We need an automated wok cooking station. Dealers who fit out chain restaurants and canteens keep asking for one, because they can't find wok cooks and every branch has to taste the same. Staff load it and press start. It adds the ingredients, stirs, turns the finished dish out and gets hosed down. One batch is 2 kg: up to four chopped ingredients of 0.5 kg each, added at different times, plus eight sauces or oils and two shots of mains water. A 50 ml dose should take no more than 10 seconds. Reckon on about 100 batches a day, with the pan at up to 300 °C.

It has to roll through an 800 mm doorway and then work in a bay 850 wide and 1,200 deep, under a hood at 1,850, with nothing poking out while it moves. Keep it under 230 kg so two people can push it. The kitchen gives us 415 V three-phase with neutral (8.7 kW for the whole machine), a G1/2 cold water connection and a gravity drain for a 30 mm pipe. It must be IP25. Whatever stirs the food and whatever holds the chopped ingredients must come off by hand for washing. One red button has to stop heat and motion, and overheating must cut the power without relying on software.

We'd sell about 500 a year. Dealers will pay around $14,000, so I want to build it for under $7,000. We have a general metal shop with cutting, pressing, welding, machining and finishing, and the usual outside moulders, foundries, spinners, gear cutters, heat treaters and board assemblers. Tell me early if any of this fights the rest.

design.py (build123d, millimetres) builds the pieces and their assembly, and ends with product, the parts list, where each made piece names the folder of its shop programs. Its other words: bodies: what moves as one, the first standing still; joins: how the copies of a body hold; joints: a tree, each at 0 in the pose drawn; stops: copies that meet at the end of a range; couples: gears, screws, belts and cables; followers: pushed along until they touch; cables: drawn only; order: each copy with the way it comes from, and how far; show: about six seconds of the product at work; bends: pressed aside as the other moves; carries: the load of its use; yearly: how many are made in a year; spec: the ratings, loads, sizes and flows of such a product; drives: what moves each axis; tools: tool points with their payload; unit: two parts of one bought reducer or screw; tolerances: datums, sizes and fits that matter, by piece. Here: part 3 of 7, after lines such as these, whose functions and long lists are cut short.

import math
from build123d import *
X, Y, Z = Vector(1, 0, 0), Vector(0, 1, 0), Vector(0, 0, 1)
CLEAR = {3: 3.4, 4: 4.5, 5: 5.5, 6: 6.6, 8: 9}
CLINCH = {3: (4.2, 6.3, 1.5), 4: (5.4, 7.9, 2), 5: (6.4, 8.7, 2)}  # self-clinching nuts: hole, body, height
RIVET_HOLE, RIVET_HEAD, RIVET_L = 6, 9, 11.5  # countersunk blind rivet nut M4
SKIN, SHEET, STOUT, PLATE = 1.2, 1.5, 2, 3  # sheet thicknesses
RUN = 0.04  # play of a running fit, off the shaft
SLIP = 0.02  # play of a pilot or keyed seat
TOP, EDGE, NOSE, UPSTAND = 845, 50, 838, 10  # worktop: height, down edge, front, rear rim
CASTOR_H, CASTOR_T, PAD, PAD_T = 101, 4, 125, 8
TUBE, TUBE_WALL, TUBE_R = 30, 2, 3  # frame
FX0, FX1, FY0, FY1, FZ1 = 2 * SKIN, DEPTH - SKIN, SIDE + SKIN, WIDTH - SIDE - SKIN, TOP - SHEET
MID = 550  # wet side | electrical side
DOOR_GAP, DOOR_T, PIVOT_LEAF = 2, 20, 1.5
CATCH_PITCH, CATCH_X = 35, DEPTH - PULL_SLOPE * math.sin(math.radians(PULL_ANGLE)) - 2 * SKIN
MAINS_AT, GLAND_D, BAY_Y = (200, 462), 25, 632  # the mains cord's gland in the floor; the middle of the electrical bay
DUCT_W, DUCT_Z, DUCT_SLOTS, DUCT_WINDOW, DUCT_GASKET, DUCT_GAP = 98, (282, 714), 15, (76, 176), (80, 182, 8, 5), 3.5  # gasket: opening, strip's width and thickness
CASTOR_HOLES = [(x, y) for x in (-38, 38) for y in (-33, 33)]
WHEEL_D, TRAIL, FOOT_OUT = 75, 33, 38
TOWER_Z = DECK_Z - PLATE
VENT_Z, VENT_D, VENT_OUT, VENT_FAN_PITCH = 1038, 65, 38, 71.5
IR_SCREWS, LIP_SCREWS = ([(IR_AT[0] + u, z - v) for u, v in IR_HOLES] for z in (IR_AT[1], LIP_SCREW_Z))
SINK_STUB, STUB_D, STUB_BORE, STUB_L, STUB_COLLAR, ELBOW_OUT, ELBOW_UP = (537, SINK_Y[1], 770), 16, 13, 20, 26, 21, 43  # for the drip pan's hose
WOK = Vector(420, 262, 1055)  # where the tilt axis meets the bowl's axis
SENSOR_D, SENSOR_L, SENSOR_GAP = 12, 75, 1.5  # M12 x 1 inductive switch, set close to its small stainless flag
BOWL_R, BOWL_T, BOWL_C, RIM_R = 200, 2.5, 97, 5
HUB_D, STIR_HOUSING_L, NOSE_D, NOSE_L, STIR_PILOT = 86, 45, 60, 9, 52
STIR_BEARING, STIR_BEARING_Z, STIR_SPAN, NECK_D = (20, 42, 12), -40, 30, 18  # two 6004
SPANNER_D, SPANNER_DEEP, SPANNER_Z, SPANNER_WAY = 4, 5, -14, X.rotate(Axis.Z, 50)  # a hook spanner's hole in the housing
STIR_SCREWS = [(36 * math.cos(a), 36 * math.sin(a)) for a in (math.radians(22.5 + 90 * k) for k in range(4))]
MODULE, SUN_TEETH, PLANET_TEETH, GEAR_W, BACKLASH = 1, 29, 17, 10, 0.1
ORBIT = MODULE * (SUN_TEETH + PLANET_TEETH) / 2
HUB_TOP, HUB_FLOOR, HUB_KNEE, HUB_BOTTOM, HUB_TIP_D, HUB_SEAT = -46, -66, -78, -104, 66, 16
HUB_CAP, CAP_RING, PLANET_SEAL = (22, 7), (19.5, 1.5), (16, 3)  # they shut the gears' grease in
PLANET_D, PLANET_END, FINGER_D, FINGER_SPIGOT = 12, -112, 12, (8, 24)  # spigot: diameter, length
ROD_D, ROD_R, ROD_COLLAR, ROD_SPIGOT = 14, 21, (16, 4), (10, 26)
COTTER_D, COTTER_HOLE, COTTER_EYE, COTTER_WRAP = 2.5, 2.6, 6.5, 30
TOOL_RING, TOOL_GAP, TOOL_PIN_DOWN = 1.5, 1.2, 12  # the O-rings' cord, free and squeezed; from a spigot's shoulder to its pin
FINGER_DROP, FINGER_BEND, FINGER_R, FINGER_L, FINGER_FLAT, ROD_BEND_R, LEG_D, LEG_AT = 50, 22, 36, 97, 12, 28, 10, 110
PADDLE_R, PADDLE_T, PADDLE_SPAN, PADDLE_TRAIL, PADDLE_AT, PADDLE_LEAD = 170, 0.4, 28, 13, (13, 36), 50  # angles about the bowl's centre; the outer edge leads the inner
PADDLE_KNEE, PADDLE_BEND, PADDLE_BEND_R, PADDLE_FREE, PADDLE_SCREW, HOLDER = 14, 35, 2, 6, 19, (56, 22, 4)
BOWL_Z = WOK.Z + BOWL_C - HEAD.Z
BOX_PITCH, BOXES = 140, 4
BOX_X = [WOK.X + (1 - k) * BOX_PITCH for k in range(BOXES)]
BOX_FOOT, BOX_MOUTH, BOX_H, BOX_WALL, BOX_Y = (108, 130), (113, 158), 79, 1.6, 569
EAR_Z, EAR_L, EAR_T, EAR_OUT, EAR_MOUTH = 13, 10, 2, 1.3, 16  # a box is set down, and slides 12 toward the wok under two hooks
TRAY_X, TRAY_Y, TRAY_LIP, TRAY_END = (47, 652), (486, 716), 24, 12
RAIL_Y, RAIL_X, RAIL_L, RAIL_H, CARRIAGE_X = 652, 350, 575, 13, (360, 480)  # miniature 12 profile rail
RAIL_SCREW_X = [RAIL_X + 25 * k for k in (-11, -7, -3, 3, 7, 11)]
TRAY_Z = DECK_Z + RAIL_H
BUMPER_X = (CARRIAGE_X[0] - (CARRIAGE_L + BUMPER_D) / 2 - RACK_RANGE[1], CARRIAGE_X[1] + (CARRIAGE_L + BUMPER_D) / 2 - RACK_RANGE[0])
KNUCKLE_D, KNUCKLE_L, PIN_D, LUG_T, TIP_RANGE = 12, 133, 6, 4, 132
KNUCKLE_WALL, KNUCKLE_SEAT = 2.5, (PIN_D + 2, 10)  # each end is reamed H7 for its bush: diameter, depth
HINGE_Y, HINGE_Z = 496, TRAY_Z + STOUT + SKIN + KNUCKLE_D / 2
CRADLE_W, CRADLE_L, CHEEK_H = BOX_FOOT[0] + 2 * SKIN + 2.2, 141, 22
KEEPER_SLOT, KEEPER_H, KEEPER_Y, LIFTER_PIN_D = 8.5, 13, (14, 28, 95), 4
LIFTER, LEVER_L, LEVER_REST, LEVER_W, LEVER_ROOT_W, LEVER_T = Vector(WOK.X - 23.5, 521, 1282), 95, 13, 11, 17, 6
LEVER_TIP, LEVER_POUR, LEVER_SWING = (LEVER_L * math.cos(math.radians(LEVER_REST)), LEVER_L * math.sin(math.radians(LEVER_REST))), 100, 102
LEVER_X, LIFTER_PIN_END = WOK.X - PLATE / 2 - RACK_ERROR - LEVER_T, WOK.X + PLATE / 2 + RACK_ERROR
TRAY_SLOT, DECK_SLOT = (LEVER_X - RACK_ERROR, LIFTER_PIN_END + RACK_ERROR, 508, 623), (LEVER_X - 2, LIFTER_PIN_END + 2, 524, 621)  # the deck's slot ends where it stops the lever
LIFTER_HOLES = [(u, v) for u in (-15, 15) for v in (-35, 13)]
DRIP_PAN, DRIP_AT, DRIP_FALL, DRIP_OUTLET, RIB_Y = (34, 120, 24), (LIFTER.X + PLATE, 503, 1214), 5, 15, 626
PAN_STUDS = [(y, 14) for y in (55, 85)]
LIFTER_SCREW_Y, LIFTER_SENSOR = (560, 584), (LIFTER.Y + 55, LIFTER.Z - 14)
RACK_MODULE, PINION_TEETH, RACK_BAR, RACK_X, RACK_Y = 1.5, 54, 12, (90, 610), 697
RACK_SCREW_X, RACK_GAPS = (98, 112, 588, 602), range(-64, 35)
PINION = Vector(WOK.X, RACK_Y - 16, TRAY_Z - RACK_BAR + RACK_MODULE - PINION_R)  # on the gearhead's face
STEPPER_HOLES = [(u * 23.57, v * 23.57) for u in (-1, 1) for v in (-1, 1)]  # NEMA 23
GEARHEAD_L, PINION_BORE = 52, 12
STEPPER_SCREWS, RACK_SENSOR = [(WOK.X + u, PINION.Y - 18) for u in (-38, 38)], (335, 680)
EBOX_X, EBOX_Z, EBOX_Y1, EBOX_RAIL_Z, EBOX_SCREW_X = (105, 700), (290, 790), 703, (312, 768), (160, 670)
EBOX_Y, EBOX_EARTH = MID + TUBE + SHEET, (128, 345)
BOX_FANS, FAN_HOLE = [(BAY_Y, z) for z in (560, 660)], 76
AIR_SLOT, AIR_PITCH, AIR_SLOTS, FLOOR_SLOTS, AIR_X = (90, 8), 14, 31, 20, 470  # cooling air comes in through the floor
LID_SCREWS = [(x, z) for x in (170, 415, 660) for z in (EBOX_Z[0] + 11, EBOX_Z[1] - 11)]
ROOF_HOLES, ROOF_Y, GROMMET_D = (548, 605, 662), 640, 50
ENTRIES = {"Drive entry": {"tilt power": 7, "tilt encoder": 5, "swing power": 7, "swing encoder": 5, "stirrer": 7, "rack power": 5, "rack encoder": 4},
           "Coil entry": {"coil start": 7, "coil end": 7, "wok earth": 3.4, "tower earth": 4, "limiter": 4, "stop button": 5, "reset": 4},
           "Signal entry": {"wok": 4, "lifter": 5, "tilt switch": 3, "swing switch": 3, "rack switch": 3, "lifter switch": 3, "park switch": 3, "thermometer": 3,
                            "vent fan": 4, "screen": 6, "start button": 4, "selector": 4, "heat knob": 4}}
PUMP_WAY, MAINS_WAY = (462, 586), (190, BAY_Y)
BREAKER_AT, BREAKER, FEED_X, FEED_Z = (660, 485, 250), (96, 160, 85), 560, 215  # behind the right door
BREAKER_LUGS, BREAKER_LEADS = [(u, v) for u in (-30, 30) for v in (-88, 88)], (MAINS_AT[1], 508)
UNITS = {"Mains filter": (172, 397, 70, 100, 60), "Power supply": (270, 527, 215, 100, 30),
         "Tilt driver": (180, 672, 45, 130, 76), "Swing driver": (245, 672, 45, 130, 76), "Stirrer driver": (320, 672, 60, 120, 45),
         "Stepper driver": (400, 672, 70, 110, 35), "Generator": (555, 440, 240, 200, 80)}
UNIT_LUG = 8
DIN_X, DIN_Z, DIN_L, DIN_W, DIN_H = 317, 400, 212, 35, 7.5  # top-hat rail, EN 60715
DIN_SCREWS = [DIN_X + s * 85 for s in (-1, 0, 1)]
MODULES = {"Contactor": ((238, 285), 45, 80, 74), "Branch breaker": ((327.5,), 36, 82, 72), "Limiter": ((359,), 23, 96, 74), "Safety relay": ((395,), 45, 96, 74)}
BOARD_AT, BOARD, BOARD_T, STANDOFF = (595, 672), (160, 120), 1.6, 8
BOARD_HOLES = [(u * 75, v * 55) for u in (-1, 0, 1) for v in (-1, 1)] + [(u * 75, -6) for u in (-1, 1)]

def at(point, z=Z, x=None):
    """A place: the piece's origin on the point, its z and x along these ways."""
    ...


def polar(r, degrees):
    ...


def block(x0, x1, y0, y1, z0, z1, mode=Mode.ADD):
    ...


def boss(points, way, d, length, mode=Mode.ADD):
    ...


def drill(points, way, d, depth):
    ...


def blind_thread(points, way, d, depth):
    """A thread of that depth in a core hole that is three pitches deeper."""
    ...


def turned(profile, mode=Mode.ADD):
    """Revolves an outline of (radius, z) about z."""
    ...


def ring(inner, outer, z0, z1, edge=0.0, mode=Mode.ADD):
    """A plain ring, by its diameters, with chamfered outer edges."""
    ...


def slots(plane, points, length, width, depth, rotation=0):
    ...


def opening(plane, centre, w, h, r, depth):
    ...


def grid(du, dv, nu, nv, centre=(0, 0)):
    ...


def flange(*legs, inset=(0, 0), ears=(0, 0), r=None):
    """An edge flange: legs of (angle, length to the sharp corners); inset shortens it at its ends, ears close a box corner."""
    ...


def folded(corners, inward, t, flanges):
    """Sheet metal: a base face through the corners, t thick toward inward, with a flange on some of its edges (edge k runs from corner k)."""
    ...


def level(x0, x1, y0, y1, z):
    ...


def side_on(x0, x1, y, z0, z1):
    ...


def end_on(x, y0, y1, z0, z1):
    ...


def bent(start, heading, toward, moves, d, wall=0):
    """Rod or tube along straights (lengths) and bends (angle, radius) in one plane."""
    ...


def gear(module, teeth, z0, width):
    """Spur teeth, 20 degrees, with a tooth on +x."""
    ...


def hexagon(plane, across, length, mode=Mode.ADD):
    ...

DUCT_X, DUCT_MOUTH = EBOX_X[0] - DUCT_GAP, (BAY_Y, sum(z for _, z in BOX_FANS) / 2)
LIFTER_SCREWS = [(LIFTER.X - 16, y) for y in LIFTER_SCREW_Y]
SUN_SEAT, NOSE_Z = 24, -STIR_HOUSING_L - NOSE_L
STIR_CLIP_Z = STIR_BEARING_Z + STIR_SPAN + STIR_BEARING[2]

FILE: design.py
def make_stirrer_housing():
    r, seat, pilot, z = HUB_D / 2, STIR_BEARING[1] / 2, (STIR_PILOT - SLIP) / 2, -STIR_HOUSING_L
    with BuildPart() as housing:
        turned([(SUN_SEAT / 2 + 0.5, NOSE_Z), (NOSE_D / 2 - 0.5, NOSE_Z), (NOSE_D / 2, NOSE_Z + 1), (NOSE_D / 2, z), (r - 0.8, z), (r, z + 0.8), (r, -0.5), (r - 0.5, 0),
                (pilot, 0), (pilot, 8.5), (pilot - 0.5, 9), (seat + 0.5, 9), (seat, 8.5), (seat, STIR_BEARING_Z), (18, STIR_BEARING_Z), (18, z + 1), (SUN_SEAT / 2, z + 1), (SUN_SEAT / 2, NOSE_Z + 0.5)])
        ring(40, 44.5, STIR_CLIP_Z, STIR_CLIP_Z + 1.85, mode=Mode.SUBTRACT)
        blind_thread([(x, y, 0) for x, y in STIR_SCREWS], -Z, 5, 13)
        drill([Z * SPANNER_Z - SPANNER_WAY * r], SPANNER_WAY, SPANNER_D, SPANNER_DEEP)
        with Locations(at(Z * SPANNER_Z - SPANNER_WAY * (r - SPANNER_DEEP), SPANNER_WAY)):
            Cone(SPANNER_D / 2, 0, 0.3 * SPANNER_D, align=(Align.CENTER, Align.CENTER, Align.MIN), mode=Mode.SUBTRACT)
    return housing.part


SOCKET_D, SOCKET_Z, HUB_KEY = 16, (1, 27), (5, 22, -82)  # key: width, length, middle


def make_stirrer_shaft():
    seat, neck, end, top = STIR_BEARING[0] / 2, NECK_D / 2, HUB_BOTTOM + HUB_CAP[1] + 0.5, SOCKET_Z[1]
    hub, clip = (HUB_SEAT - SLIP) / 2, STIR_BEARING_Z - 1.3
    with BuildPart() as shaft:
        turned([(0, end), (hub - 0.5, end), (hub, end + 0.5), (hub, HUB_FLOOR), (neck, HUB_FLOOR), (neck, -43.5), (seat - 0.5, -43.5), (seat, -43), (seat, clip), (9.5, clip),
                (9.5, STIR_BEARING_Z), (seat, STIR_BEARING_Z), (seat, STIR_CLIP_Z), (13, STIR_CLIP_Z), (13, top - 0.5), (12.5, top), (SOCKET_D / 2 + 0.5, top),
                (SOCKET_D / 2, top - 0.5), (SOCKET_D / 2, SOCKET_Z[0]), (0, SOCKET_Z[0])])
        slots(Plane((0, 0, top), x_dir=Z, z_dir=X), [(0, 0)], 46, 5, 15)  # takes the gearmotor's key, and lies on the paddles' side
        slots(Plane((0, HUB_SEAT / 2 - 3, HUB_KEY[2]), x_dir=Z, z_dir=Y), [(0, 0)], HUB_KEY[1], HUB_KEY[0], 5)
        blind_thread([(0, 0, end)], Z, 5, 13)
    return shaft.part


def make_spindle_spacer():
    with BuildPart() as spacer:
        ring(STIR_BEARING[0] + 0.2, 25, 0, STIR_SPAN - STIR_BEARING[2], 0.4)
    return spacer.part


SUN_SPIGOT = SUN_SEAT + 0.06  # a press fit that still grips in steam


def make_sun_gear(grinding_stock=0.0):
    spigot = SUN_SPIGOT / 2 + grinding_stock
    with BuildPart() as sun:
        gear(MODULE, SUN_TEETH, -GEAR_W, GEAR_W)
        turned([(0, 0), (spigot, 0), (spigot, 8.5), (spigot - 0.5, 9), (0, 9)])
        drill([(0, 0, 9)], -Z, NECK_D + 1, 9 + GEAR_W)
    return sun.part


def spigot(size, shoulder, stock):
    """The outline of a tool's spigot, from its shoulder down to its tip."""
    r, end = (size[0] - RUN) / 2 + stock, shoulder - size[1]
    return [(r, shoulder), (r, end + 0.5), (r - 0.5, end), (0, end)]


def make_planet_shaft(grinding_stock=0.0):
    r, z = (PLANET_D - RUN) / 2 + grinding_stock, HUB_FLOOR + 1
    with BuildPart() as planet:
        gear(MODULE, PLANET_TEETH, z, GEAR_W)
        turned([(0, z), (r, z), (r, PLANET_END + 0.4), (r - 0.4, PLANET_END), *spigot(FINGER_SPIGOT, PLANET_END, grinding_stock)])
        drill([(0, -PLANET_D, PLANET_END - TOOL_PIN_DOWN)], Y, COTTER_HOLE, 2 * PLANET_D)
    return planet.part


ROD_SEAT, ROD_FLOOR, ROD_SHOULDER, PLANET_BUSH_L = ROD_D + 0.045, -80, HUB_BOTTOM - ROD_COLLAR[1], 15  # the seat is an H7/x6 press fit, which still grips in steam


def make_paddle_spigot(grinding_stock=0.0):
    seat, collar, top = ROD_SEAT / 2 + grinding_stock, ROD_COLLAR[0] / 2, ROD_FLOOR - 1
    with BuildPart() as stem:
        turned([(0, top), (seat - 1, top), (seat, top - 1), (seat, HUB_BOTTOM), (collar, HUB_BOTTOM), (collar, ROD_SHOULDER + 0.5), (collar - 0.5, ROD_SHOULDER),
                *spigot(ROD_SPIGOT, ROD_SHOULDER, grinding_stock)])
        drill([(0, -ROD_D, ROD_SHOULDER - TOOL_PIN_DOWN)], Y, COTTER_HOLE, 2 * ROD_D)
    return stem.part


def make_stirrer_hub():
    r, bore, cap, cap_z = HUB_D / 2, HUB_SEAT / 2, HUB_CAP[0] / 2, HUB_BOTTOM + HUB_CAP[1]
    with BuildPart() as hub:
        turned([(bore, cap_z), (cap, cap_z), (cap, HUB_BOTTOM + 1), (cap + 0.5, HUB_BOTTOM), (HUB_TIP_D / 2, HUB_BOTTOM), (r, HUB_KNEE),
                (r, HUB_TOP - 0.8), (r - 0.8, HUB_TOP), (38, HUB_TOP), (37.5, HUB_TOP - 0.5),
                (37.5, HUB_TOP - 8), (35, HUB_TOP - 8), (35, HUB_FLOOR), (bore + 0.4, HUB_FLOOR), (bore, HUB_FLOOR - 0.4)])
        block(-2.5, 2.5, 0, bore + 2.3, HUB_BOTTOM, HUB_FLOOR, Mode.SUBTRACT)  # DIN 6885 keyway
        drill([(-ORBIT, 0, HUB_BOTTOM)], Z, PLANET_D + 2, HUB_FLOOR - HUB_BOTTOM)
        drill([(-ORBIT, 0, HUB_BOTTOM)], Z, PLANET_SEAL[0], PLANET_SEAL[1])
        with Locations((-ORBIT, 0, HUB_BOTTOM + PLANET_SEAL[1])):
            Cone((PLANET_SEAL[0] - 0.5) / 2, 0, 0.3 * (PLANET_SEAL[0] - 0.5), align=(Align.CENTER, Align.CENTER, Align.MIN), mode=Mode.SUBTRACT)
        drill([(ROD_R, 0, HUB_BOTTOM)], Z, ROD_D, ROD_FLOOR - HUB_BOTTOM)  # reamed for the paddles' spigot; blind, so that no grease gets out
        with Locations((ROD_R, 0, ROD_FLOOR)):
            Cone((ROD_D - 0.5) / 2, 0, 0.3 * (ROD_D - 0.5), align=(Align.CENTER, Align.CENTER, Align.MIN), mode=Mode.SUBTRACT)
    return hub.part


CAP_GROOVE = (2.5, 4.5)


def make_hub_cap():
    """It draws the hub against the spindle's shoulder, and its O-ring shuts the keyway."""
    r, length, root = (HUB_CAP[0] - 0.1) / 2, HUB_CAP[1], HUB_CAP[0] / 2 - 0.8 * CAP_RING[1]
    low, high = CAP_GROOVE
    with BuildPart() as cap:
        turned([(CLEAR[5] / 2, 0), (r - 0.3, 0), (r, 0.3), (r, low), (root, low), (root, high), (r, high), (r, length - 0.5), (r - 0.5, length), (CLEAR[5] / 2, length)])
    return cap.part


# A blade's place has its origin in the bowl's centre, -z through its holder, x along its edge and +y the way it goes; the inner holder lies under the rod's bend.
BLADE_TILTS = [Rot(Y=-a) * Rot(X=PADDLE_TRAIL) for a in PADDLE_AT]
BLADE_TURN = math.degrees(math.atan2(math.tan(math.radians(PADDLE_TRAIL)), math.sin(math.radians(PADDLE_AT[0]))))
BLADE_PLACES = [Pos(0, 0, BOWL_Z) * Rot(Z=lead - BLADE_TURN) * tilt for lead, tilt in zip((0, PADDLE_LEAD), BLADE_TILTS)]
ROD_WAY, OUTER_WAY = (-Plane(place).z_dir for place in BLADE_PLACES)
HOLDER_R, ROD_LEAN = PADDLE_R - HOLDER[2], ROD_WAY.get_angle(-Z)
ROD_KNEE, ROD_CUT = ROD_R / ROD_WAY.X, ROD_BEND_R * math.tan(math.radians(ROD_LEAN / 2))
FINGER_TOP, FINGER_PATH = PLANET_END - TOOL_GAP, [FINGER_DROP, (FINGER_BEND, FINGER_R), FINGER_L]
ROD_TOP = ROD_SHOULDER - TOOL_GAP
ROD_PATH = [ROD_TOP - BOWL_Z - ROD_KNEE * ROD_WAY.Z - ROD_CUT, (ROD_LEAN, ROD_BEND_R), HOLDER_R - ROD_KNEE - ROD_CUT]
LEG_SIDE = (OUTER_WAY - ROD_WAY * OUTER_WAY.dot(ROD_WAY)).normalized()
LEG_TOP = ROD_WAY * LEG_AT + LEG_SIDE * ROD_D / 2
LEG = OUTER_WAY * HOLDER_R - LEG_TOP
LEG_MITRES = LEG.get_angle(LEG_SIDE), LEG.get_angle(OUTER_WAY)
LEG_PLACE = at(Z * BOWL_Z + LEG_TOP, LEG, LEG_SIDE.cross(LEG).cross(LEG))


def tool_socket(x, top, size):
    """A blind socket for a spigot, and the hole for its cotter."""
    d, depth = size
    drill([(x, 0, top)], -Z, d, depth)
    with Locations(at((x, 0, top - depth), -Z)):
        Cone(d / 2, 0, 0.3 * d, align=(Align.CENTER, Align.CENTER, Align.MIN), mode=Mode.SUBTRACT)
    drill([(x, -ROD_D, top + TOOL_GAP - TOOL_PIN_DOWN)], Y, COTTER_HOLE, 2 * ROD_D)

def make_stirring_finger():
    """Its tip is hammered flat."""
    way, taper = (-Z).rotate(Axis.Y, FINGER_BEND), 1.2 * FINGER_D
    round_l = FINGER_L - FINGER_FLAT - taper
    neck = Plane(Vector(-FINGER_R * (1 + way.Z), 0, FINGER_TOP - FINGER_DROP + FINGER_R * way.X) + way * round_l, x_dir=Y, z_dir=way)
    with BuildPart() as finger:
        bent((0, 0, FINGER_TOP), -Z, -X, [*FINGER_PATH[:-1], round_l], FINGER_D)
        with BuildSketch(neck):
            Circle(FINGER_D / 2)
        with BuildSketch(neck.offset(taper)) as flat:
            Rectangle(1.96 * FINGER_D, 0.4 * FINGER_D)
        loft()
        extrude(flat.sketch, FINGER_FLAT, dir=way)
        tool_socket(0, FINGER_TOP, FINGER_SPIGOT)
    return finger.part


def make_paddle_rod():
    with BuildPart() as rod:
        bent((ROD_R, 0, ROD_TOP), -Z, X, ROD_PATH, ROD_D)
        tool_socket(ROD_R, ROD_TOP, ROD_SPIGOT)
    return rod.part


def make_paddle_leg():
    """Mitred to lie against the rod and on the outer holder."""
    with BuildPart() as leg:
        boss([(0, 0, -LEG_D)], Z, LEG_D, LEG.length + 2 * LEG_D)
        split(bisect_by=Plane((0, 0, 0), z_dir=Z.rotate(Axis.Y, -LEG_MITRES[0])), keep=Keep.TOP)
        split(bisect_by=Plane((0, 0, LEG.length), z_dir=Z.rotate(Axis.Y, LEG_MITRES[1])), keep=Keep.BOTTOM)
    return leg.part


PADDLE_HOLES = [(s * PADDLE_SCREW, 0, -PADDLE_R - PADDLE_T) for s in (-1, 1)]


def make_paddle_holder():
    """Drawn, like the paddle, about the bowl's centre."""
    w, h, t = HOLDER
    with BuildPart() as holder:
        with BuildSketch(Plane.XY.offset(-PADDLE_R)):
            RectangleRounded(w, h, 5)
        extrude(amount=t)
        drill(PADDLE_HOLES, Z, 4, t + PADDLE_T)
    return holder.part


LIP = Plane((0, -PADDLE_KNEE, -PADDLE_R), x_dir=X, z_dir=(-Z).rotate(Axis.X, PADDLE_BEND))
LIP_CENTRE = LIP.to_local_coords(Vector())
LIP_R = math.sqrt(BOWL_R**2 - (PADDLE_T - LIP_CENTRE.Z) ** 2)


def make_paddle():
    """Drawn as it sits, its edge on the bowl; it is bent further than that. Its edge gives way to a chip, and nothing wedges under it."""
    (w, h, _), tip = HOLDER, BOWL_R * math.sin(math.radians(PADDLE_SPAN / 2))
    root, corner = 3, LIP_CENTRE.Y + math.sqrt(LIP_R**2 - tip**2)
    with BuildPart() as paddle:
        folded(level(-w / 2, w / 2, -PADDLE_KNEE, h / 2, -PADDLE_R), -Z, PADDLE_T, {0: flange((PADDLE_BEND, root), r=PADDLE_BEND_R)})
        fillet(paddle.edges().filter_by(Axis.Z).group_by(Axis.Y)[-1], 5)
        with BuildSketch(LIP) as lip:
            with BuildLine():
                Polyline((-tip, corner), (-w / 2, root), (w / 2, root), (tip, corner))
                ThreePointArc((tip, corner), (0, LIP_CENTRE.Y + LIP_R), (-tip, corner))
            make_face()
            fillet(lip.vertices().group_by(Axis.Y)[-1], 2)
        extrude(amount=PADDLE_T, dir=LIP.z_dir)
        drill(PADDLE_HOLES, Z, CLEAR[4], PADDLE_T)
    return paddle.part


# ---------------------------------------------------------------- feeder

def make_feeder_tray():
    x0, x1, y0, y1 = TRAY_SLOT
    with BuildPart() as tray:
        folded(level(*TRAY_X, TRAY_Y[0] + STOUT, TRAY_Y[1], TRAY_Z), Z, STOUT,
               {0: flange((-90, TRAY_LIP - STOUT)), 1: flange((90, TRAY_END), inset=(12, 0)), 2: flange((90, TRAY_END)), 3: flange((90, TRAY_END), inset=(0, 12))})
        fillet(tray.edges().filter_by(Axis.Y).group_by(Axis.Z)[0], 8)
        fillet(tray.edges().filter_by(Axis.X).filter_by(lambda edge: edge.length < 2 * STOUT).group_by(Axis.Z)[-1], 5)
        for x in BOX_X:
            opening(Plane.XY.offset(TRAY_Z), ((x0 + x1) / 2 + x - WOK.X, (y0 + y1) / 2), x1 - x0, y1 - y0, 2, STOUT)
        drill([(x, RAIL_Y, TRAY_Z) for x in RAIL_SCREW_X], Z, CLINCH[3][0], STOUT)
        drill([(x, RAIL_Y, TRAY_Z) for x in BUMPER_X] + [(*RACK_SENSOR, TRAY_Z)], Z, CLINCH[4][0], STOUT)
        drill([(x, RACK_Y, TRAY_Z) for x in RACK_SCREW_X], Z, CLEAR[4], STOUT)
        drill([(x, TRAY_Y[0], z) for x, z in LIP_SCREWS], Y, 3, STOUT)
    return tray.part


def make_hinge_lug():
    low = TRAY_Z + STOUT - HINGE_Z
    with BuildPart() as lug:
        with BuildSketch():
            with BuildLine():
                arc = CenterArc((0, 0), 6, 20, 160)
                Polyline(arc @ 1, (-6, low), (10, low), arc @ 0)
            make_face()
        extrude(amount=LUG_T / 2, both=True)
        drill([(0, 0, -LUG_T / 2)], Z, PIN_D + 0.2, LUG_T)
    return lug.part


HINGE_L = BOXES * BOX_PITCH + LUG_T + 1.8  # over the clips


def make_hinge_rod():
    r, end = PIN_D / 2, HINGE_L / 2
    with BuildPart() as rod:
        half = [(0, end + 2), (r - 0.4, end + 2), (r, end + 1.6), (r, end), (2.5, end), (2.5, end - 0.8), (r, end - 0.8)]
        turned(half + [(x, -z) for x, z in reversed(half)])
    return rod.part


CRADLE_Z = -KNUCKLE_D / 2 - SKIN  # its underside, from the hinge


def make_cradle():
    """Drawn about its hinge. The box's ears drop through the mouths in the cheeks and slide under their hooks, where tipping presses them home."""
    cheek = (90, CHEEK_H), (-35, 7)
    home, top = BOX_Y - HINGE_Y - EAR_L / 2 - 0.5, CRADLE_Z + SKIN + EAR_Z + 0.5
    hook = home + EAR_L - 1
    with BuildPart() as cradle:
        folded(level(-CRADLE_W / 2, CRADLE_W / 2, 0, CRADLE_L, CRADLE_Z), Z, SKIN, {1: flange(*cheek, inset=(14, 6)), 3: flange(*cheek, inset=(6, 14))})
        fillet(cradle.edges().filter_by(lambda edge: edge.length < 2 * SKIN).group_by(Axis.Z)[-1], 5)
        with BuildSketch(Plane.YZ) as way:
            Polygon((home, top), (home, top - 4), (hook + EAR_MOUTH, top - 4), (hook + EAR_MOUTH, 2 * CHEEK_H), (hook, 2 * CHEEK_H), (hook, top), align=None)
            fillet(way.vertices(), 0.5)
        extrude(amount=CRADLE_W, both=True, mode=Mode.SUBTRACT)
    return cradle.part


def make_knuckle():
    (d, depth), end = KNUCKLE_SEAT, KNUCKLE_L / 2
    with BuildPart() as knuckle:
        ring(KNUCKLE_D - 2 * KNUCKLE_WALL, KNUCKLE_D, -end, end)
        for way in Z, -Z:
            drill([-way * end], way, d, depth)
            with Locations(at(way * (depth - end), way)):
                Cone((d - 0.2) / 2, 0, 0.3 * (d - 0.2), align=(Align.CENTER, Align.CENTER, Align.MIN), mode=Mode.SUBTRACT)
    return knuckle.part


def make_keeper():
    """The lifter's pin runs in over this finger before the box passes centre, and draws it back."""
    start, root, tip = KEEPER_Y
    with BuildPart() as keeper:
        with BuildSketch() as outline:
            Polygon((start, 0), (start, -KEEPER_H), (tip, -KEEPER_H), (tip, 1.5 - KEEPER_H), (tip - 10, -KEEPER_SLOT), (root, -KEEPER_SLOT), (root, 0), align=None)
            fillet(outline.vertices().sort_by_distance((root, -KEEPER_SLOT, 0))[0], 3)
        extrude(amount=PLATE / 2, both=True)
    return keeper.part


BOX_RIM, BOX_RIM_T, BOX_CORNER = 2, 2, 8


def box_body(*levels):
    """The box's outside, or with an inset its inside, through levels of (inset, height)."""
    rims = []
    for inset, z in levels:
        w, d = (a + (b - a) * z / BOX_H - 2 * inset for a, b in zip(BOX_FOOT, BOX_MOUTH))
        with BuildSketch(Plane.XY.offset(z)) as rim:
            RectangleRounded(w, d, BOX_CORNER - inset)
        rims.append(rim.sketch.face().outer_wire())
    return Solid.make_loft(rims, ruled=True)


def make_ingredient_box():
    with BuildPart() as box:
        add(box_body((0.8, 0), (0, 0.8), (0, BOX_H)))
        with BuildSketch(Plane.XY.offset(BOX_H)):
            RectangleRounded(BOX_MOUTH[0] + 2 * BOX_RIM, BOX_MOUTH[1] + 2 * BOX_RIM, BOX_CORNER + BOX_RIM)
        extrude(amount=-BOX_RIM_T)
        wall, tip = BOX_FOOT[0] / 2 - 0.5, CRADLE_W / 2 + EAR_OUT
        with BuildSketch(Plane.XZ):
            Polygon((wall, EAR_Z - EAR_T), (tip, EAR_Z - EAR_T + 0.5), (tip, EAR_Z - 0.1), (wall, EAR_Z), align=None)
            mirror(about=Plane.YZ)
        extrude(amount=EAR_L / 2, both=True)
        add(box_body((BOX_WALL, BOX_WALL), (BOX_WALL, BOX_H + 1)), mode=Mode.SUBTRACT)
        ribs = []  # they keep wet leaves from sticking
        for turn, i, count in (0, 0, 11), (90, 1, 7), (180, 0, 11), (270, 1, 7):
            low, high = ((BOX_FOOT[i] + (BOX_MOUTH[i] - BOX_FOOT[i]) * z / BOX_H) / 2 - BOX_WALL for z in (1, BOX_H))
            rib = Face(Wire.make_polygon([(low + 0.3, -1.6, 1), (low - 0.7, -0.5, 1), (low - 0.7, 0.5, 1), (low + 0.3, 1.6, 1)]))
            ribs += [Rot(Z=turn) * Pos(0, v) * Solid.extrude(rib, (high - low, 0, BOX_H - 1)) for _, v in grid(1, 10, 1, count)]
        add(ribs)
    return box.part


def make_lifter_lever():
    """Hooked, so that it reaches round the cradle's hinge; its back widens toward the hub, where a push of the rack twists it most."""
    spine, r = Edge.make_three_point_arc((0, 0), (58, -13), LEVER_TIP), LEVER_W / 2

    def beside(s, offset):
        return spine @ s + Z.cross(spine % s) * offset

    with BuildPart() as lever:
        with BuildSketch() as outline:
            with BuildLine():
                throat = ThreePointArc(beside(0, r), beside(0.5, r), beside(1, r))
                tip = TangentArc(throat @ 1, beside(1, -r), tangent=throat % 1)
                back = TangentArc(tip @ 1, beside(0, r - LEVER_ROOT_W), tangent=tip % 1)
                Line(back @ 1, throat @ 0)
            make_face()
            Circle(13)
            fillet(outline.vertices().sort_by_distance(throat @ 0.1)[0], LEVER_T / 2)
            Circle(7.1, mode=Mode.SUBTRACT)
        extrude(amount=LEVER_T)
        drill([(*LEVER_TIP, 0)], Z, LIFTER_PIN_D, LEVER_T)
    return lever.part


LEVER_HUB_L, LEVER_SCREW_Z = LEVER_X - LIFTER.X - PLATE - 0.5, -4.5


def make_lever_hub():
    with BuildPart() as hub:
        turned([(4.015, -LEVER_HUB_L), (9.5, -LEVER_HUB_L), (10, -LEVER_HUB_L + 0.5), (10, 0), (7, 0), (7, LEVER_T - 0.4), (6.6, LEVER_T), (4.015, LEVER_T)])
        drill([(11, 0, LEVER_SCREW_Z)], -X, 4, 9)
    return hub.part


def make_lifter_pin():
    with BuildPart() as pin:
        ring(0, LIFTER_PIN_D - SLIP, 0, LIFTER_PIN_END - LEVER_X, 0.4)
    return pin.part


PAN = Pos(DRIP_AT) * Rot(X=DRIP_FALL)
PAN_STUD_PLACES = [PAN * at((SKIN, y, z), -X) for y, z in PAN_STUDS]


def make_lifter_bracket():
    with BuildPart() as bracket:
        folded(end_on(LIFTER.X + PLATE, LIFTER.Y - 23, LIFTER_SCREW_Y[1] + 12, LIFTER.Z - 58, TOWER_Z), -X, PLATE, {2: flange((90, 28), r=4, inset=(0, 47))})
        drill([LIFTER], X, 14, PLATE)
        drill([LIFTER + (0, u, v) for u, v in LIFTER_HOLES], X, CLEAR[4], PLATE)
        drill([(LIFTER.X, *LIFTER_SENSOR)], X, SENSOR_D, PLATE)
        slots(Plane.YZ.offset(LIFTER.X), [(stud.position.Y, stud.position.Z - 15) for stud in PAN_STUD_PLACES], 30 + CLEAR[4], CLEAR[4], PLATE, 90)  # open below: the pan drops out
        drill([(x, y, TOWER_Z) for x, y in LIFTER_SCREWS], -Z, CLEAR[4], PLATE)
    return bracket.part


def make_drip_pan():
    """A sloping gutter under the lever's slot: the wash gun flushes it to the sink. With two thumb nuts slackened it drops out of its bracket."""
    w, length, h = DRIP_PAN
    with BuildPart() as drips:
        folded(level(0, w, 0, length, 0), Z, SKIN, {1: flange((90, h)), 3: flange((90, h))})
        drill([(w / 2, DRIP_OUTLET, 0)], Z, STUB_BORE, SKIN)
        drill([(0, y, z) for y, z in PAN_STUDS], X, 4, SKIN)
    return drips.part


def make_pan_end():
    w, _, h = DRIP_PAN
    with BuildPart() as end:
        with BuildSketch(Plane.XZ) as outline:
            Rectangle(w, h, align=Align.MIN)
            fillet(outline.vertices().group_by(Axis.Y)[0], 2 * SKIN)
        extrude(amount=SKIN)
    return end.part


def make_stepper_bracket():
    with BuildPart() as bracket:
        folded(side_on(PINION.X - 46, PINION.X + 46, PINION.Y + PLATE, PINION.Z - 32, TOWER_Z), -Y, PLATE, {2: flange((90, 30), r=4)})
        drill([PINION], Y, 39.5, PLATE)  # the motor shifts half a millimetre each way to set the mesh
        drill([PINION + (u, 0, v) for u, v in STEPPER_HOLES], Y, CLINCH[4][0], PLATE)
        drill([(x, y, TOWER_Z) for x, y in STEPPER_SCREWS], -Z, CLEAR[4], PLATE)
    return bracket.part


PINION_HUB = 7.5


def make_rack_pinion():
    with BuildPart() as pinion:
        gear(RACK_MODULE, PINION_TEETH, -GEAR_W / 2, GEAR_W)
        boss([(0, 0, -GEAR_W / 2)], -Z, 24, PINION_HUB)
        drill([(0, 0, GEAR_W / 2)], -Z, PINION_BORE + 0.03, GEAR_W + PINION_HUB)
        drill([(-13, 0, -GEAR_W / 2 - PINION_HUB / 2)], X, 4, 11)
    return pinion.part


def make_gear_rack():
    """Its pitch line lies on z = 0, with a gap at x = 0; the teeth point down."""
    m, lean = RACK_MODULE, math.tan(math.radians(20))
    gap = math.pi * m / 4 + BACKLASH / 4
    with BuildPart() as rack:
        block(RACK_X[0] - WOK.X, RACK_X[1] - WOK.X, -RACK_BAR / 2, RACK_BAR / 2, -m, RACK_BAR - m)
        with BuildSketch(Plane.XZ):
            with Locations(*[(k * math.pi * m, 0) for k in RACK_GAPS]):
                Polygon((-gap - m * lean, -m), (gap + m * lean, -m), (gap - 1.25 * m * lean, 1.25 * m), (1.25 * m * lean - gap, 1.25 * m), align=None)
        extrude(amount=RACK_BAR, both=True, mode=Mode.SUBTRACT)
        drill([(x - WOK.X, 0, -m) for x in RACK_SCREW_X], Z, 4, RACK_BAR)
    return rack.part


# ---------------------------------------------------------------- electrical box

def unit_lugs(name):
    x, z, w, h, d = UNITS[name]
    return [(x + u, z + s * (h / 2 + UNIT_LUG)) for s in (-1, 1) for u in ((-w / 3, w / 3) if w > 100 else (0,))]


def make_electrical_box():
    depth = EBOX_Y1 - MID - TUBE
    with BuildPart() as box:
        folded(side_on(*EBOX_X, MID + TUBE, *EBOX_Z), Y, SHEET,
               {0: flange((90, depth), (90, 18)), 2: flange((90, depth), (90, 18)), 1: flange((90, depth), ears=(1.3, 1.3)), 3: flange((90, depth), ears=(1.3, 1.3))})
        drill([(x, EBOX_Y, z) for name in UNITS for x, z in unit_lugs(name)] + [(x, EBOX_Y, DIN_Z) for x in DIN_SCREWS], -Y, CLINCH[4][0], SHEET)
        drill([(BOARD_AT[0] + u, EBOX_Y, BOARD_AT[1] + v) for u, v in BOARD_HOLES], -Y, CLINCH[3][0], SHEET)
        drill([(x, EBOX_Y, z) for x in EBOX_SCREW_X for z in EBOX_RAIL_Z], -Y, CLEAR[4], SHEET)
        drill([(EBOX_EARTH[0], EBOX_Y, EBOX_EARTH[1])], -Y, 6, SHEET)
        drill([(PUMP_WAY[0], EBOX_Y, PUMP_WAY[1])], -Y, GROMMET_D, SHEET)
        drill([(x, ROOF_Y, EBOX_Z[1]) for x in ROOF_HOLES], -Z, GROMMET_D, SHEET)
        drill([(*MAINS_WAY, EBOX_Z[0])], Z, GROMMET_D, SHEET)
        drill([(x, EBOX_Y1, z) for x, z in LID_SCREWS], -Y, CLINCH[4][0], SHEET)
        slots(Plane.XY.offset(EBOX_Z[0]), grid(AIR_PITCH, 1, AIR_SLOTS, 1, (AIR_X, ROOF_Y)), *AIR_SLOT, SHEET, 90)
        for fan in BOX_FANS:
            drill([(EBOX_X[0], *fan)], X, FAN_HOLE, SHEET)
            drill([(EBOX_X[0], y, z) for y, z in grid(VENT_FAN_PITCH, VENT_FAN_PITCH, 2, 2, fan)], X, CLEAR[4], SHEET)
    return box.part


GASKET_W, GASKET_T, GASKET_SQUEEZE = 18, 3, 1
LID_Y = EBOX_Y1 + GASKET_T - GASKET_SQUEEZE


def make_electrical_lid():
    with BuildPart() as lid:
        block(EBOX_X[0] - 6, EBOX_X[1] + 6, LID_Y, LID_Y + SKIN, *EBOX_Z)
        drill([(x, LID_Y, z) for x, z in LID_SCREWS], Y, CLEAR[4], SKIN)
    return lid.part


def make_controller_board():
    with BuildPart() as board:
        with BuildSketch():
            Rectangle(*BOARD)
            with Locations(*BOARD_HOLES):
                Circle(1.6, mode=Mode.SUBTRACT)
        extrude(amount=BOARD_T)
    return board.part


# ---------------------------------------------------------------- bought pieces

CAP, BUTTON, GRUB, HEX = "ISO4762", "ISO7380", "ISO4026", "ISO4017"


def make_screw(standard, d, length):
    with BuildPart() as screw:
        shank = [(0, -length), (d / 2 - 0.4, -length), (d / 2, 0.4 - length), (d / 2, 0)]
        if standard == CAP:
            r, top, key = {3: 5.5, 4: 7, 5: 8.5, 6: 10, 8: 13}[d] / 2, d, {3: 2.5, 4: 3, 5: 4, 6: 5, 8: 6}[d]
            turned(shank + [(r, 0), (r, 0.9 * d), (r - 0.1 * d, d), (0, d)])
        elif standard == BUTTON:
            r, top, key = {3: 5.7, 4: 7.6, 5: 9.5, 6: 10.5, 8: 14}[d] / 2, 0.55 * d, {3: 2, 4: 2.5, 5: 3, 6: 4, 8: 5}[d]
            turned(shank + [(r, 0), (r, 0.15 * top), (0.8 * r, 0.62 * top), (0.45 * r, top), (0, top)])
        else:
            top, key = 0, d / 2
            turned(shank + [(0, 0)])
        if standard == HEX:
            hexagon(Plane.XY, 1.75 * d, 0.7 * d)
        else:
            hexagon(Plane.XY.offset(top), key, -0.4 * d, Mode.SUBTRACT)
    return screw.part


def make_nut(d, across, height):
    with BuildPart() as nut:
        hexagon(Plane.XY, across, height)
        drill([(0, 0, 0)], Z, d, height)
    return nut.part


def make_lock_nut():
    with BuildPart() as nut:  # ISO 10511 M4
        add(make_nut(4, 7, 3.2))
        turned([(2, 3.2), (3.3, 3.2), (3.3, 4.5), (2.8, 5), (2, 5)])
    return nut.part


def make_thumb_nut():
    with BuildPart() as nut:  # DIN 466 M4
        turned([(2, 0), (4, 0), (4, 5.2), (8, 5.2), (8, 9.2), (2, 9.2)])
    return nut.part


def make_cotter(rod):
    """An R-clip. Its straight leg goes through the rod; its waved leg springs 1.5 over the rod's side, with about 30 N, and then presses on it."""
    wrap, r, knee = math.radians(COTTER_WRAP), (rod + COTTER_D) / 2 - 0.2, 4
    slope = (COTTER_EYE * (1 + math.cos(wrap)) - r * math.cos(wrap)) / math.sin(wrap)
    eye, tip = (r + COTTER_EYE + 2 * knee) * math.sin(wrap) + slope * math.cos(wrap), rod / 2 + 6
    with BuildPart() as pin:
        bent((0, -tip, 0), Y, X, [tip + eye, (180 + COTTER_WRAP, COTTER_EYE), slope, (-2 * COTTER_WRAP, -knee), (2 * COTTER_WRAP, r), (-2 * COTTER_WRAP, -knee), 3], COTTER_D)
    return pin.part


def make_clinch_nut(d):
    hole, body, height = CLINCH[d]
    with BuildPart() as nut:
        turned([(d / 2, -0.9), (hole / 2, -0.9), (hole / 2, 0), (body / 2, 0), (body / 2, height), (d / 2, height)])
    return nut.part


def make_rivet_nut():
    """Its head lies flush on z = 0; the collar that its neck folds to is left out."""
    r, head = RIVET_HOLE / 2, RIVET_HEAD / 2
    with BuildPart() as nut:
        turned([(2.35, 0), (head, 0), (r, r - head), (r, -RIVET_L), (2, -RIVET_L), (2, 5 - RIVET_L), (2.35, 5 - RIVET_L)])
    return nut.part


def make_stud(d, length, collar=0.0):
    """A self-clinching stud, or with a collar a weld stud."""
    with BuildPart() as stud:
        turned([(0, 0), (d / 2, 0), (d / 2, length - 0.1 * d), (0.4 * d, length), (0, length)])
        if collar:
            ring(0, collar, 0, 1)
    return stud.part


def make_o_ring(bore, cord):
    with BuildPart() as seal:
        Torus((bore + cord) / 2, cord / 2)
    return seal.part


def make_v_ring():
    """V-65: it grips a bearing housing's nose, and its lip presses 0.6 on the wall at z = 0."""
    with BuildPart() as seal:
        turned([(33.7, 6.3), (39, 6.3), (39, 3.2), (35.5, 3), (39, 0.3), (38.4, -0.6), (33.7, 2.8)])
    return seal.part


def make_kerb(x0, x1, y0, y1):
    """Edge strip round an opening in the worktop; it stands 10 high to keep water out."""
    with BuildPart() as strip:
        for z, height, out, mode in (FZ1 - 2, 2, 3, Mode.ADD), (FZ1, SHEET, 0, Mode.ADD), (TOP, 10, 3, Mode.ADD), (FZ1 - 2, 20, -2, Mode.SUBTRACT):
            with BuildSketch(Plane(((x0 + x1) / 2, (y0 + y1) / 2, z))):
                RectangleRounded(x1 - x0 + 2 * out, y1 - y0 + 2 * out, 3 + out)
            extrude(amount=height, mode=mode)
    return strip.part


def make_ring(inner, outer, length):
    """A washer, spacer or standoff."""
    with BuildPart() as plain:
        ring(inner, outer, 0, length)
    return plain.part


def make_inner_ring(bore, outside, width):
    a, b = bore / 2, bore / 2 + 0.16 * (outside - bore)
    with BuildPart() as race:
        turned([(a + 0.6, 0), (b, 0), (b, width), (a + 0.6, width), (a, width - 0.6), (a, 0.6)])
    return race.part


def make_outer_ring(bore, outside, width):
    with BuildPart() as race:
        ring(bore + 0.32 * (outside - bore) + 0.1, outside, 0, width, 0.6)
        for z in 0, width - 0.3:
            ring(bore, outside - 0.3 * (outside - bore), z, z + 0.3, mode=Mode.SUBTRACT)  # the seals lie back
    return race.part


def make_lip_seal(shaft, outside, width):
    a, b = shaft / 2, outside / 2
    with BuildPart() as seal:
        turned([(a + 0.6, 0), (b, 0), (b, width), (b - 1.5, width), (b - 1.5, 1.8), (a + 2.4, 1.8), (a + 2.4, width - 1), (a + 0.8, width - 1), (a, width - 2), (a, width - 2.6), (a + 0.6, 1.8)])
    return seal.part


def make_e_clip(inner, outer, t, gap):
    with BuildPart() as clip:
        ring(inner, outer, 0, t)
        block(-gap / 2, gap / 2, -outer, 0, 0, t, Mode.SUBTRACT)
    return clip.part


def make_shaft_circlip(groove, t, lug, back, gap, hole=2, wide=4):
    """DIN 471, sprung into its groove; it thins toward its lugs."""
    inner, across = groove / 2, (gap + wide) / 2
    with BuildPart() as clip:
        with BuildSketch() as flat:
            with Locations((0, 0.2 * back)):
                Circle(inner + 0.8 * back)
            with Locations((-across, -0.6 * inner), (across, -0.6 * inner)):
                Rectangle(wide, inner + lug, align=(Align.CENTER, Align.MAX))
            Circle(inner + lug, mode=Mode.INTERSECT)
            Circle(inner, mode=Mode.SUBTRACT)
            Rectangle(gap, inner + 2 * lug, align=(Align.CENTER, Align.MAX), mode=Mode.SUBTRACT)
            fillet(flat.vertices(), 0.15 * back)
            with Locations(*[(s * across, -math.sqrt((inner + lug - hole) ** 2 - across**2)) for s in (-1, 1)]):
                Circle(hole / 2, mode=Mode.SUBTRACT)
        extrude(amount=t)
    return clip.part


def make_bore_circlip(groove, t, lug, back, gap, hole=2.5):
    """DIN 472, likewise."""
    outer, across = groove / 2, gap / 2 + hole
    reach = outer - lug + hole
    turn = math.asin(across / reach)
    with BuildPart() as clip:
        with BuildSketch() as flat:
            Circle(outer + back)
            with Locations((0, -0.2 * back)):
                Circle(outer - 0.8 * back, mode=Mode.SUBTRACT)
            with Locations(Rot(Z=math.degrees(turn)) * Pos(-gap / 4, -outer)):
                Rectangle(2 * hole + gap / 2, 2 * lug)
            mirror(about=Plane.YZ)
            Circle(outer, mode=Mode.INTERSECT)
            Rectangle(gap, 2 * outer, align=(Align.CENTER, Align.MAX), mode=Mode.SUBTRACT)
            fillet(flat.vertices(), 0.2 * back)
            with Locations(*[(s * across, -reach * math.cos(turn)) for s in (-1, 1)]):
                Circle(hole / 2, mode=Mode.SUBTRACT)
        extrude(amount=t)
    return clip.part


def make_key(width, height, length):
    with BuildPart() as key:
        with BuildSketch():
            SlotOverall(length, width)
        extrude(amount=height)
    return key.part


def make_bush(bore, outside, length, collar):
    with BuildPart() as bush:
        turned([(bore / 2 + 0.02, 1 - length), (outside / 2 - 0.3, 1 - length), (outside / 2, 1.8 - length), (outside / 2, 0), (collar / 2, 0), (collar / 2, 1), (bore / 2 + 0.02, 1)])
    return bush.part


def make_grommet(panel):
    r = GROMMET_D / 2
    with BuildPart() as grommet:
        turned([(r - 3, 2), (r + 3, 2), (r + 3, 0), (r, 0), (r, -panel), (r + 3, -panel), (r + 3, -panel - 2), (r - 3, -panel - 2)])
    return grommet.part


def make_castor_fork():
    """Plate, swivel and fork; the floor is z = 0."""
    crown, axle = CASTOR_H - 12, WHEEL_D / 2
    with BuildPart() as fork:
        with BuildSketch(Plane.XY.offset(CASTOR_H)):
            RectangleRounded(100, 86, 8)
        extrude(amount=-CASTOR_T)
        turned([(0, crown), (34, crown), (30, CASTOR_H - CASTOR_T), (0, CASTOR_H - CASTOR_T)])
        with BuildSketch(Plane.XY.offset(crown)):
            RectangleRounded(102, 44, 16)
        extrude(amount=-4)
        with BuildSketch(Plane.XZ) as cheek:
            Polygon((-30, crown - 4), (-20, crown - 14), (TRAIL - 14, axle - 15), (TRAIL + 16, axle - 15), (TRAIL + 10, crown - 4), align=None)
            fillet(cheek.vertices().group_by(Axis.Y)[0], 8)
        extrude(amount=20, both=True)
        block(-35, 60, -17, 17, 0, crown - 4, Mode.SUBTRACT)
        boss([(TRAIL, -20, axle)], Y, 10, 40)
        for s in -1, 1:
            hexagon(Plane((TRAIL, s * 20, axle), x_dir=Z, z_dir=Y * s), 17, 6)
        boss([(-FOOT_OUT, 0, crown - 4)], -Z, 26, 8)
        hexagon(Plane((-FOOT_OUT, 0, crown - 12)), 17, -22)
        drill([(-FOOT_OUT, 0, crown - 4)], -Z, 12, 30)
        drill([(x, y, CASTOR_H) for x, y in CASTOR_HOLES], -Z, CLEAR[8], CASTOR_T)
    return fork.part


def make_castor_wheel():
    r = WHEEL_D / 2
    with BuildPart() as wheel:
        half = [(5.05, 16), (12, 16), (12, 12), (25, 12), (26, 15), (r - 4, 15), (r, 10)]
        turned(half + [(x, -z) for x, z in reversed(half)])
    return wheel.part


def make_castor_foot():
    with BuildPart() as foot:
        turned([(0, 0), (27.5, 0), (27.5, 12), (24, 16), (6, 16), (6, 80), (0, 80)])
        hexagon(Plane.XY.offset(16), 17, 7)
        hexagon(Plane.XY.offset(46), 19, 8)
    return foot.part


def make_pivot_leaf(pin):
    """One leaf of a door pivot; it runs along +x from its pin."""
    with BuildPart() as leaf:
        boss([(0, 0, 0)], Z, 8, PIVOT_LEAF)
        block(0, 45, -4, 4, 0, PIVOT_LEAF)
        if pin:
            boss([(0, 0, 0)], Z, 4, 2 * PIVOT_LEAF)
        else:
            drill([(0, 0, 0)], Z, 4.1, PIVOT_LEAF)
    return leaf.part


def make_door_catch():
    with BuildPart() as catch:
        block(-20, 0, -12, 12, 0, 22)
        block(-20, -8, -23, 23, 0, 8)
        drill([(-14, s * CATCH_PITCH / 2, 0) for s in (-1, 1)], Z, CLEAR[3], 8)
    return catch.part


def make_door_strike():
    with BuildPart() as strike:
        block(0, SKIN, -15, 15, 4, 24)
    return strike.part


def make_water_inlet():
    with BuildPart() as inlet:  # G1/2, ISO 228
        turned([(6, 30), (10.5, 30), (10.5, -12), (6.5, -12), (6.5, -30), (4.5, -30), (4.5, 0), (6, 0)])
        hexagon(Plane.XY, 26, 2)
        drill([(0, 0, 0)], Z, 12, 3)
    return inlet.part


def make_mains_gland():
    with BuildPart() as gland:  # M25 x 1.5, shut on a cord of 13
        hexagon(Plane.XY, 30, 7)
        hexagon(Plane.XY.offset(11), 30, 12)
        turned([(0, -9), (GLAND_D / 2, -9), (GLAND_D / 2, 0), (13, 0), (13, 23), (14.5, 23), (11, 29), (0, 29)])
        drill([(0, 0, -9)], Z, 13, 38)
    return gland.part


def make_breaker():
    """In its own case; the handle and the test button lie under the flap."""
    w, h, d = BREAKER
    with BuildPart() as case:
        with BuildSketch():
            RectangleRounded(w, h, 6)
        extrude(amount=d)
        block(-40, 40, -h / 2 - 15, h / 2 + 15, 0, 3)
        block(-36, 36, -22, 22, d, d + 4)
        block(-30, 30, -4, 4, d, d + 12)
        boss([(26, 14, d)], Z, 8, 6)
        drill([(u, v, 0) for u, v in BREAKER_LUGS], Z, CLEAR[4], 3)
    return case.part


def make_breaker_flap():
    with BuildPart() as flap:
        block(-44, 44, -36, 36, 0, 16)
        block(-42, 42, -34, 34, 0, 14, Mode.SUBTRACT)
    return flap.part

def make_din_rail():
    half = [(13.5, 0), (13.5, DIN_H - 1), (DIN_W / 2, DIN_H - 1), (DIN_W / 2, DIN_H), (12.5, DIN_H), (12.5, 1)]
    with BuildPart() as rail:
        with BuildSketch(Plane.YZ):
            Polygon(*half, *[(-y, z) for y, z in reversed(half)], align=None)
        extrude(amount=DIN_L / 2, both=True)
        drill([(x - DIN_X, 0, 0) for x in DIN_SCREWS], Z, CLEAR[4], 1)
    return rail.part


def make_module(name):
    """A device that snaps over the lips of a top-hat rail; terminal rows at its top and bottom."""
    _, w, h, d = MODULES[name]
    lip = DIN_W / 2
    half = [(lip + 0.6, 2), (lip - 0.6, DIN_H - 1.8), (lip - 0.6, DIN_H - 1), (lip + 0.1, DIN_H - 1), (lip + 0.1, DIN_H)]
    with BuildPart() as module:
        block(-w / 2, w / 2, -h / 2, h / 2, 2, d - 8)
        block(-w / 2, w / 2, -22.5, 22.5, DIN_H, d)
        with BuildSketch(Plane.YZ):
            Polygon(*half, *[(-y, z) for y, z in reversed(half)], align=None)
        extrude(amount=w, both=True, mode=Mode.SUBTRACT)
        drill([(u, s * (h / 2 - 6), d - 8) for u, _ in grid(9, 1, int(w / 9), 1) for s in (-1, 1)], -Z, 4.6, 2)
    return module.part


def make_lid_gasket():
    (x0, x1), (z0, z1), y = EBOX_X, EBOX_Z, LID_Y - GASKET_T
    with BuildPart() as gasket:
        block(x0 - 6, x1 + 6, y, LID_Y, z0, z1)
        block(x0 - 6 + GASKET_W, x1 + 6 - GASKET_W, y, LID_Y, z0 + GASKET_W, z1 - GASKET_W, Mode.SUBTRACT)
        drill([(x, y, z) for x, z in LID_SCREWS], Y, 6, GASKET_T)
    return gasket.part


def make_duct_gasket():
    w, h, strip, t = DUCT_GASKET
    with BuildPart() as gasket:
        with BuildSketch(Plane.YZ.offset(DUCT_X)):
            with Locations(DUCT_MOUTH):
                Rectangle(w + 2 * strip, h + 2 * strip)
                Rectangle(w, h, mode=Mode.SUBTRACT)
        extrude(amount=t)
    return gasket.part


PORTS = [*[polar(8.5, 60 * k) for k in range(6)], (0, 0), *[polar(16.5, 30 + 60 * k) for k in range(6)]]
LEAD_D = {lead: d for leads in ENTRIES.values() for lead, d in leads.items()}


def make_entry(name):
    """A grommet shut by a membrane, which closes round each lead."""
    with BuildPart() as entry:
        add(make_grommet(SHEET))
        ring(0, GROMMET_D, 0, 2)
        for (u, v), d in zip(PORTS, ENTRIES[name].values()):
            drill([(u, v, 0)], Z, d, 2)
    return entry.part


def make_lead_plug(d, length, leads):
    """A split rubber plug, over its bore, that grips and seals these leads at their places."""
    with BuildPart() as plug:
        ring(0, 1.05 * d, 0, length)
        for lead, place in leads.items():
            drill([(*place, 0)], Z, LEAD_D[lead], length)
    return plug.part
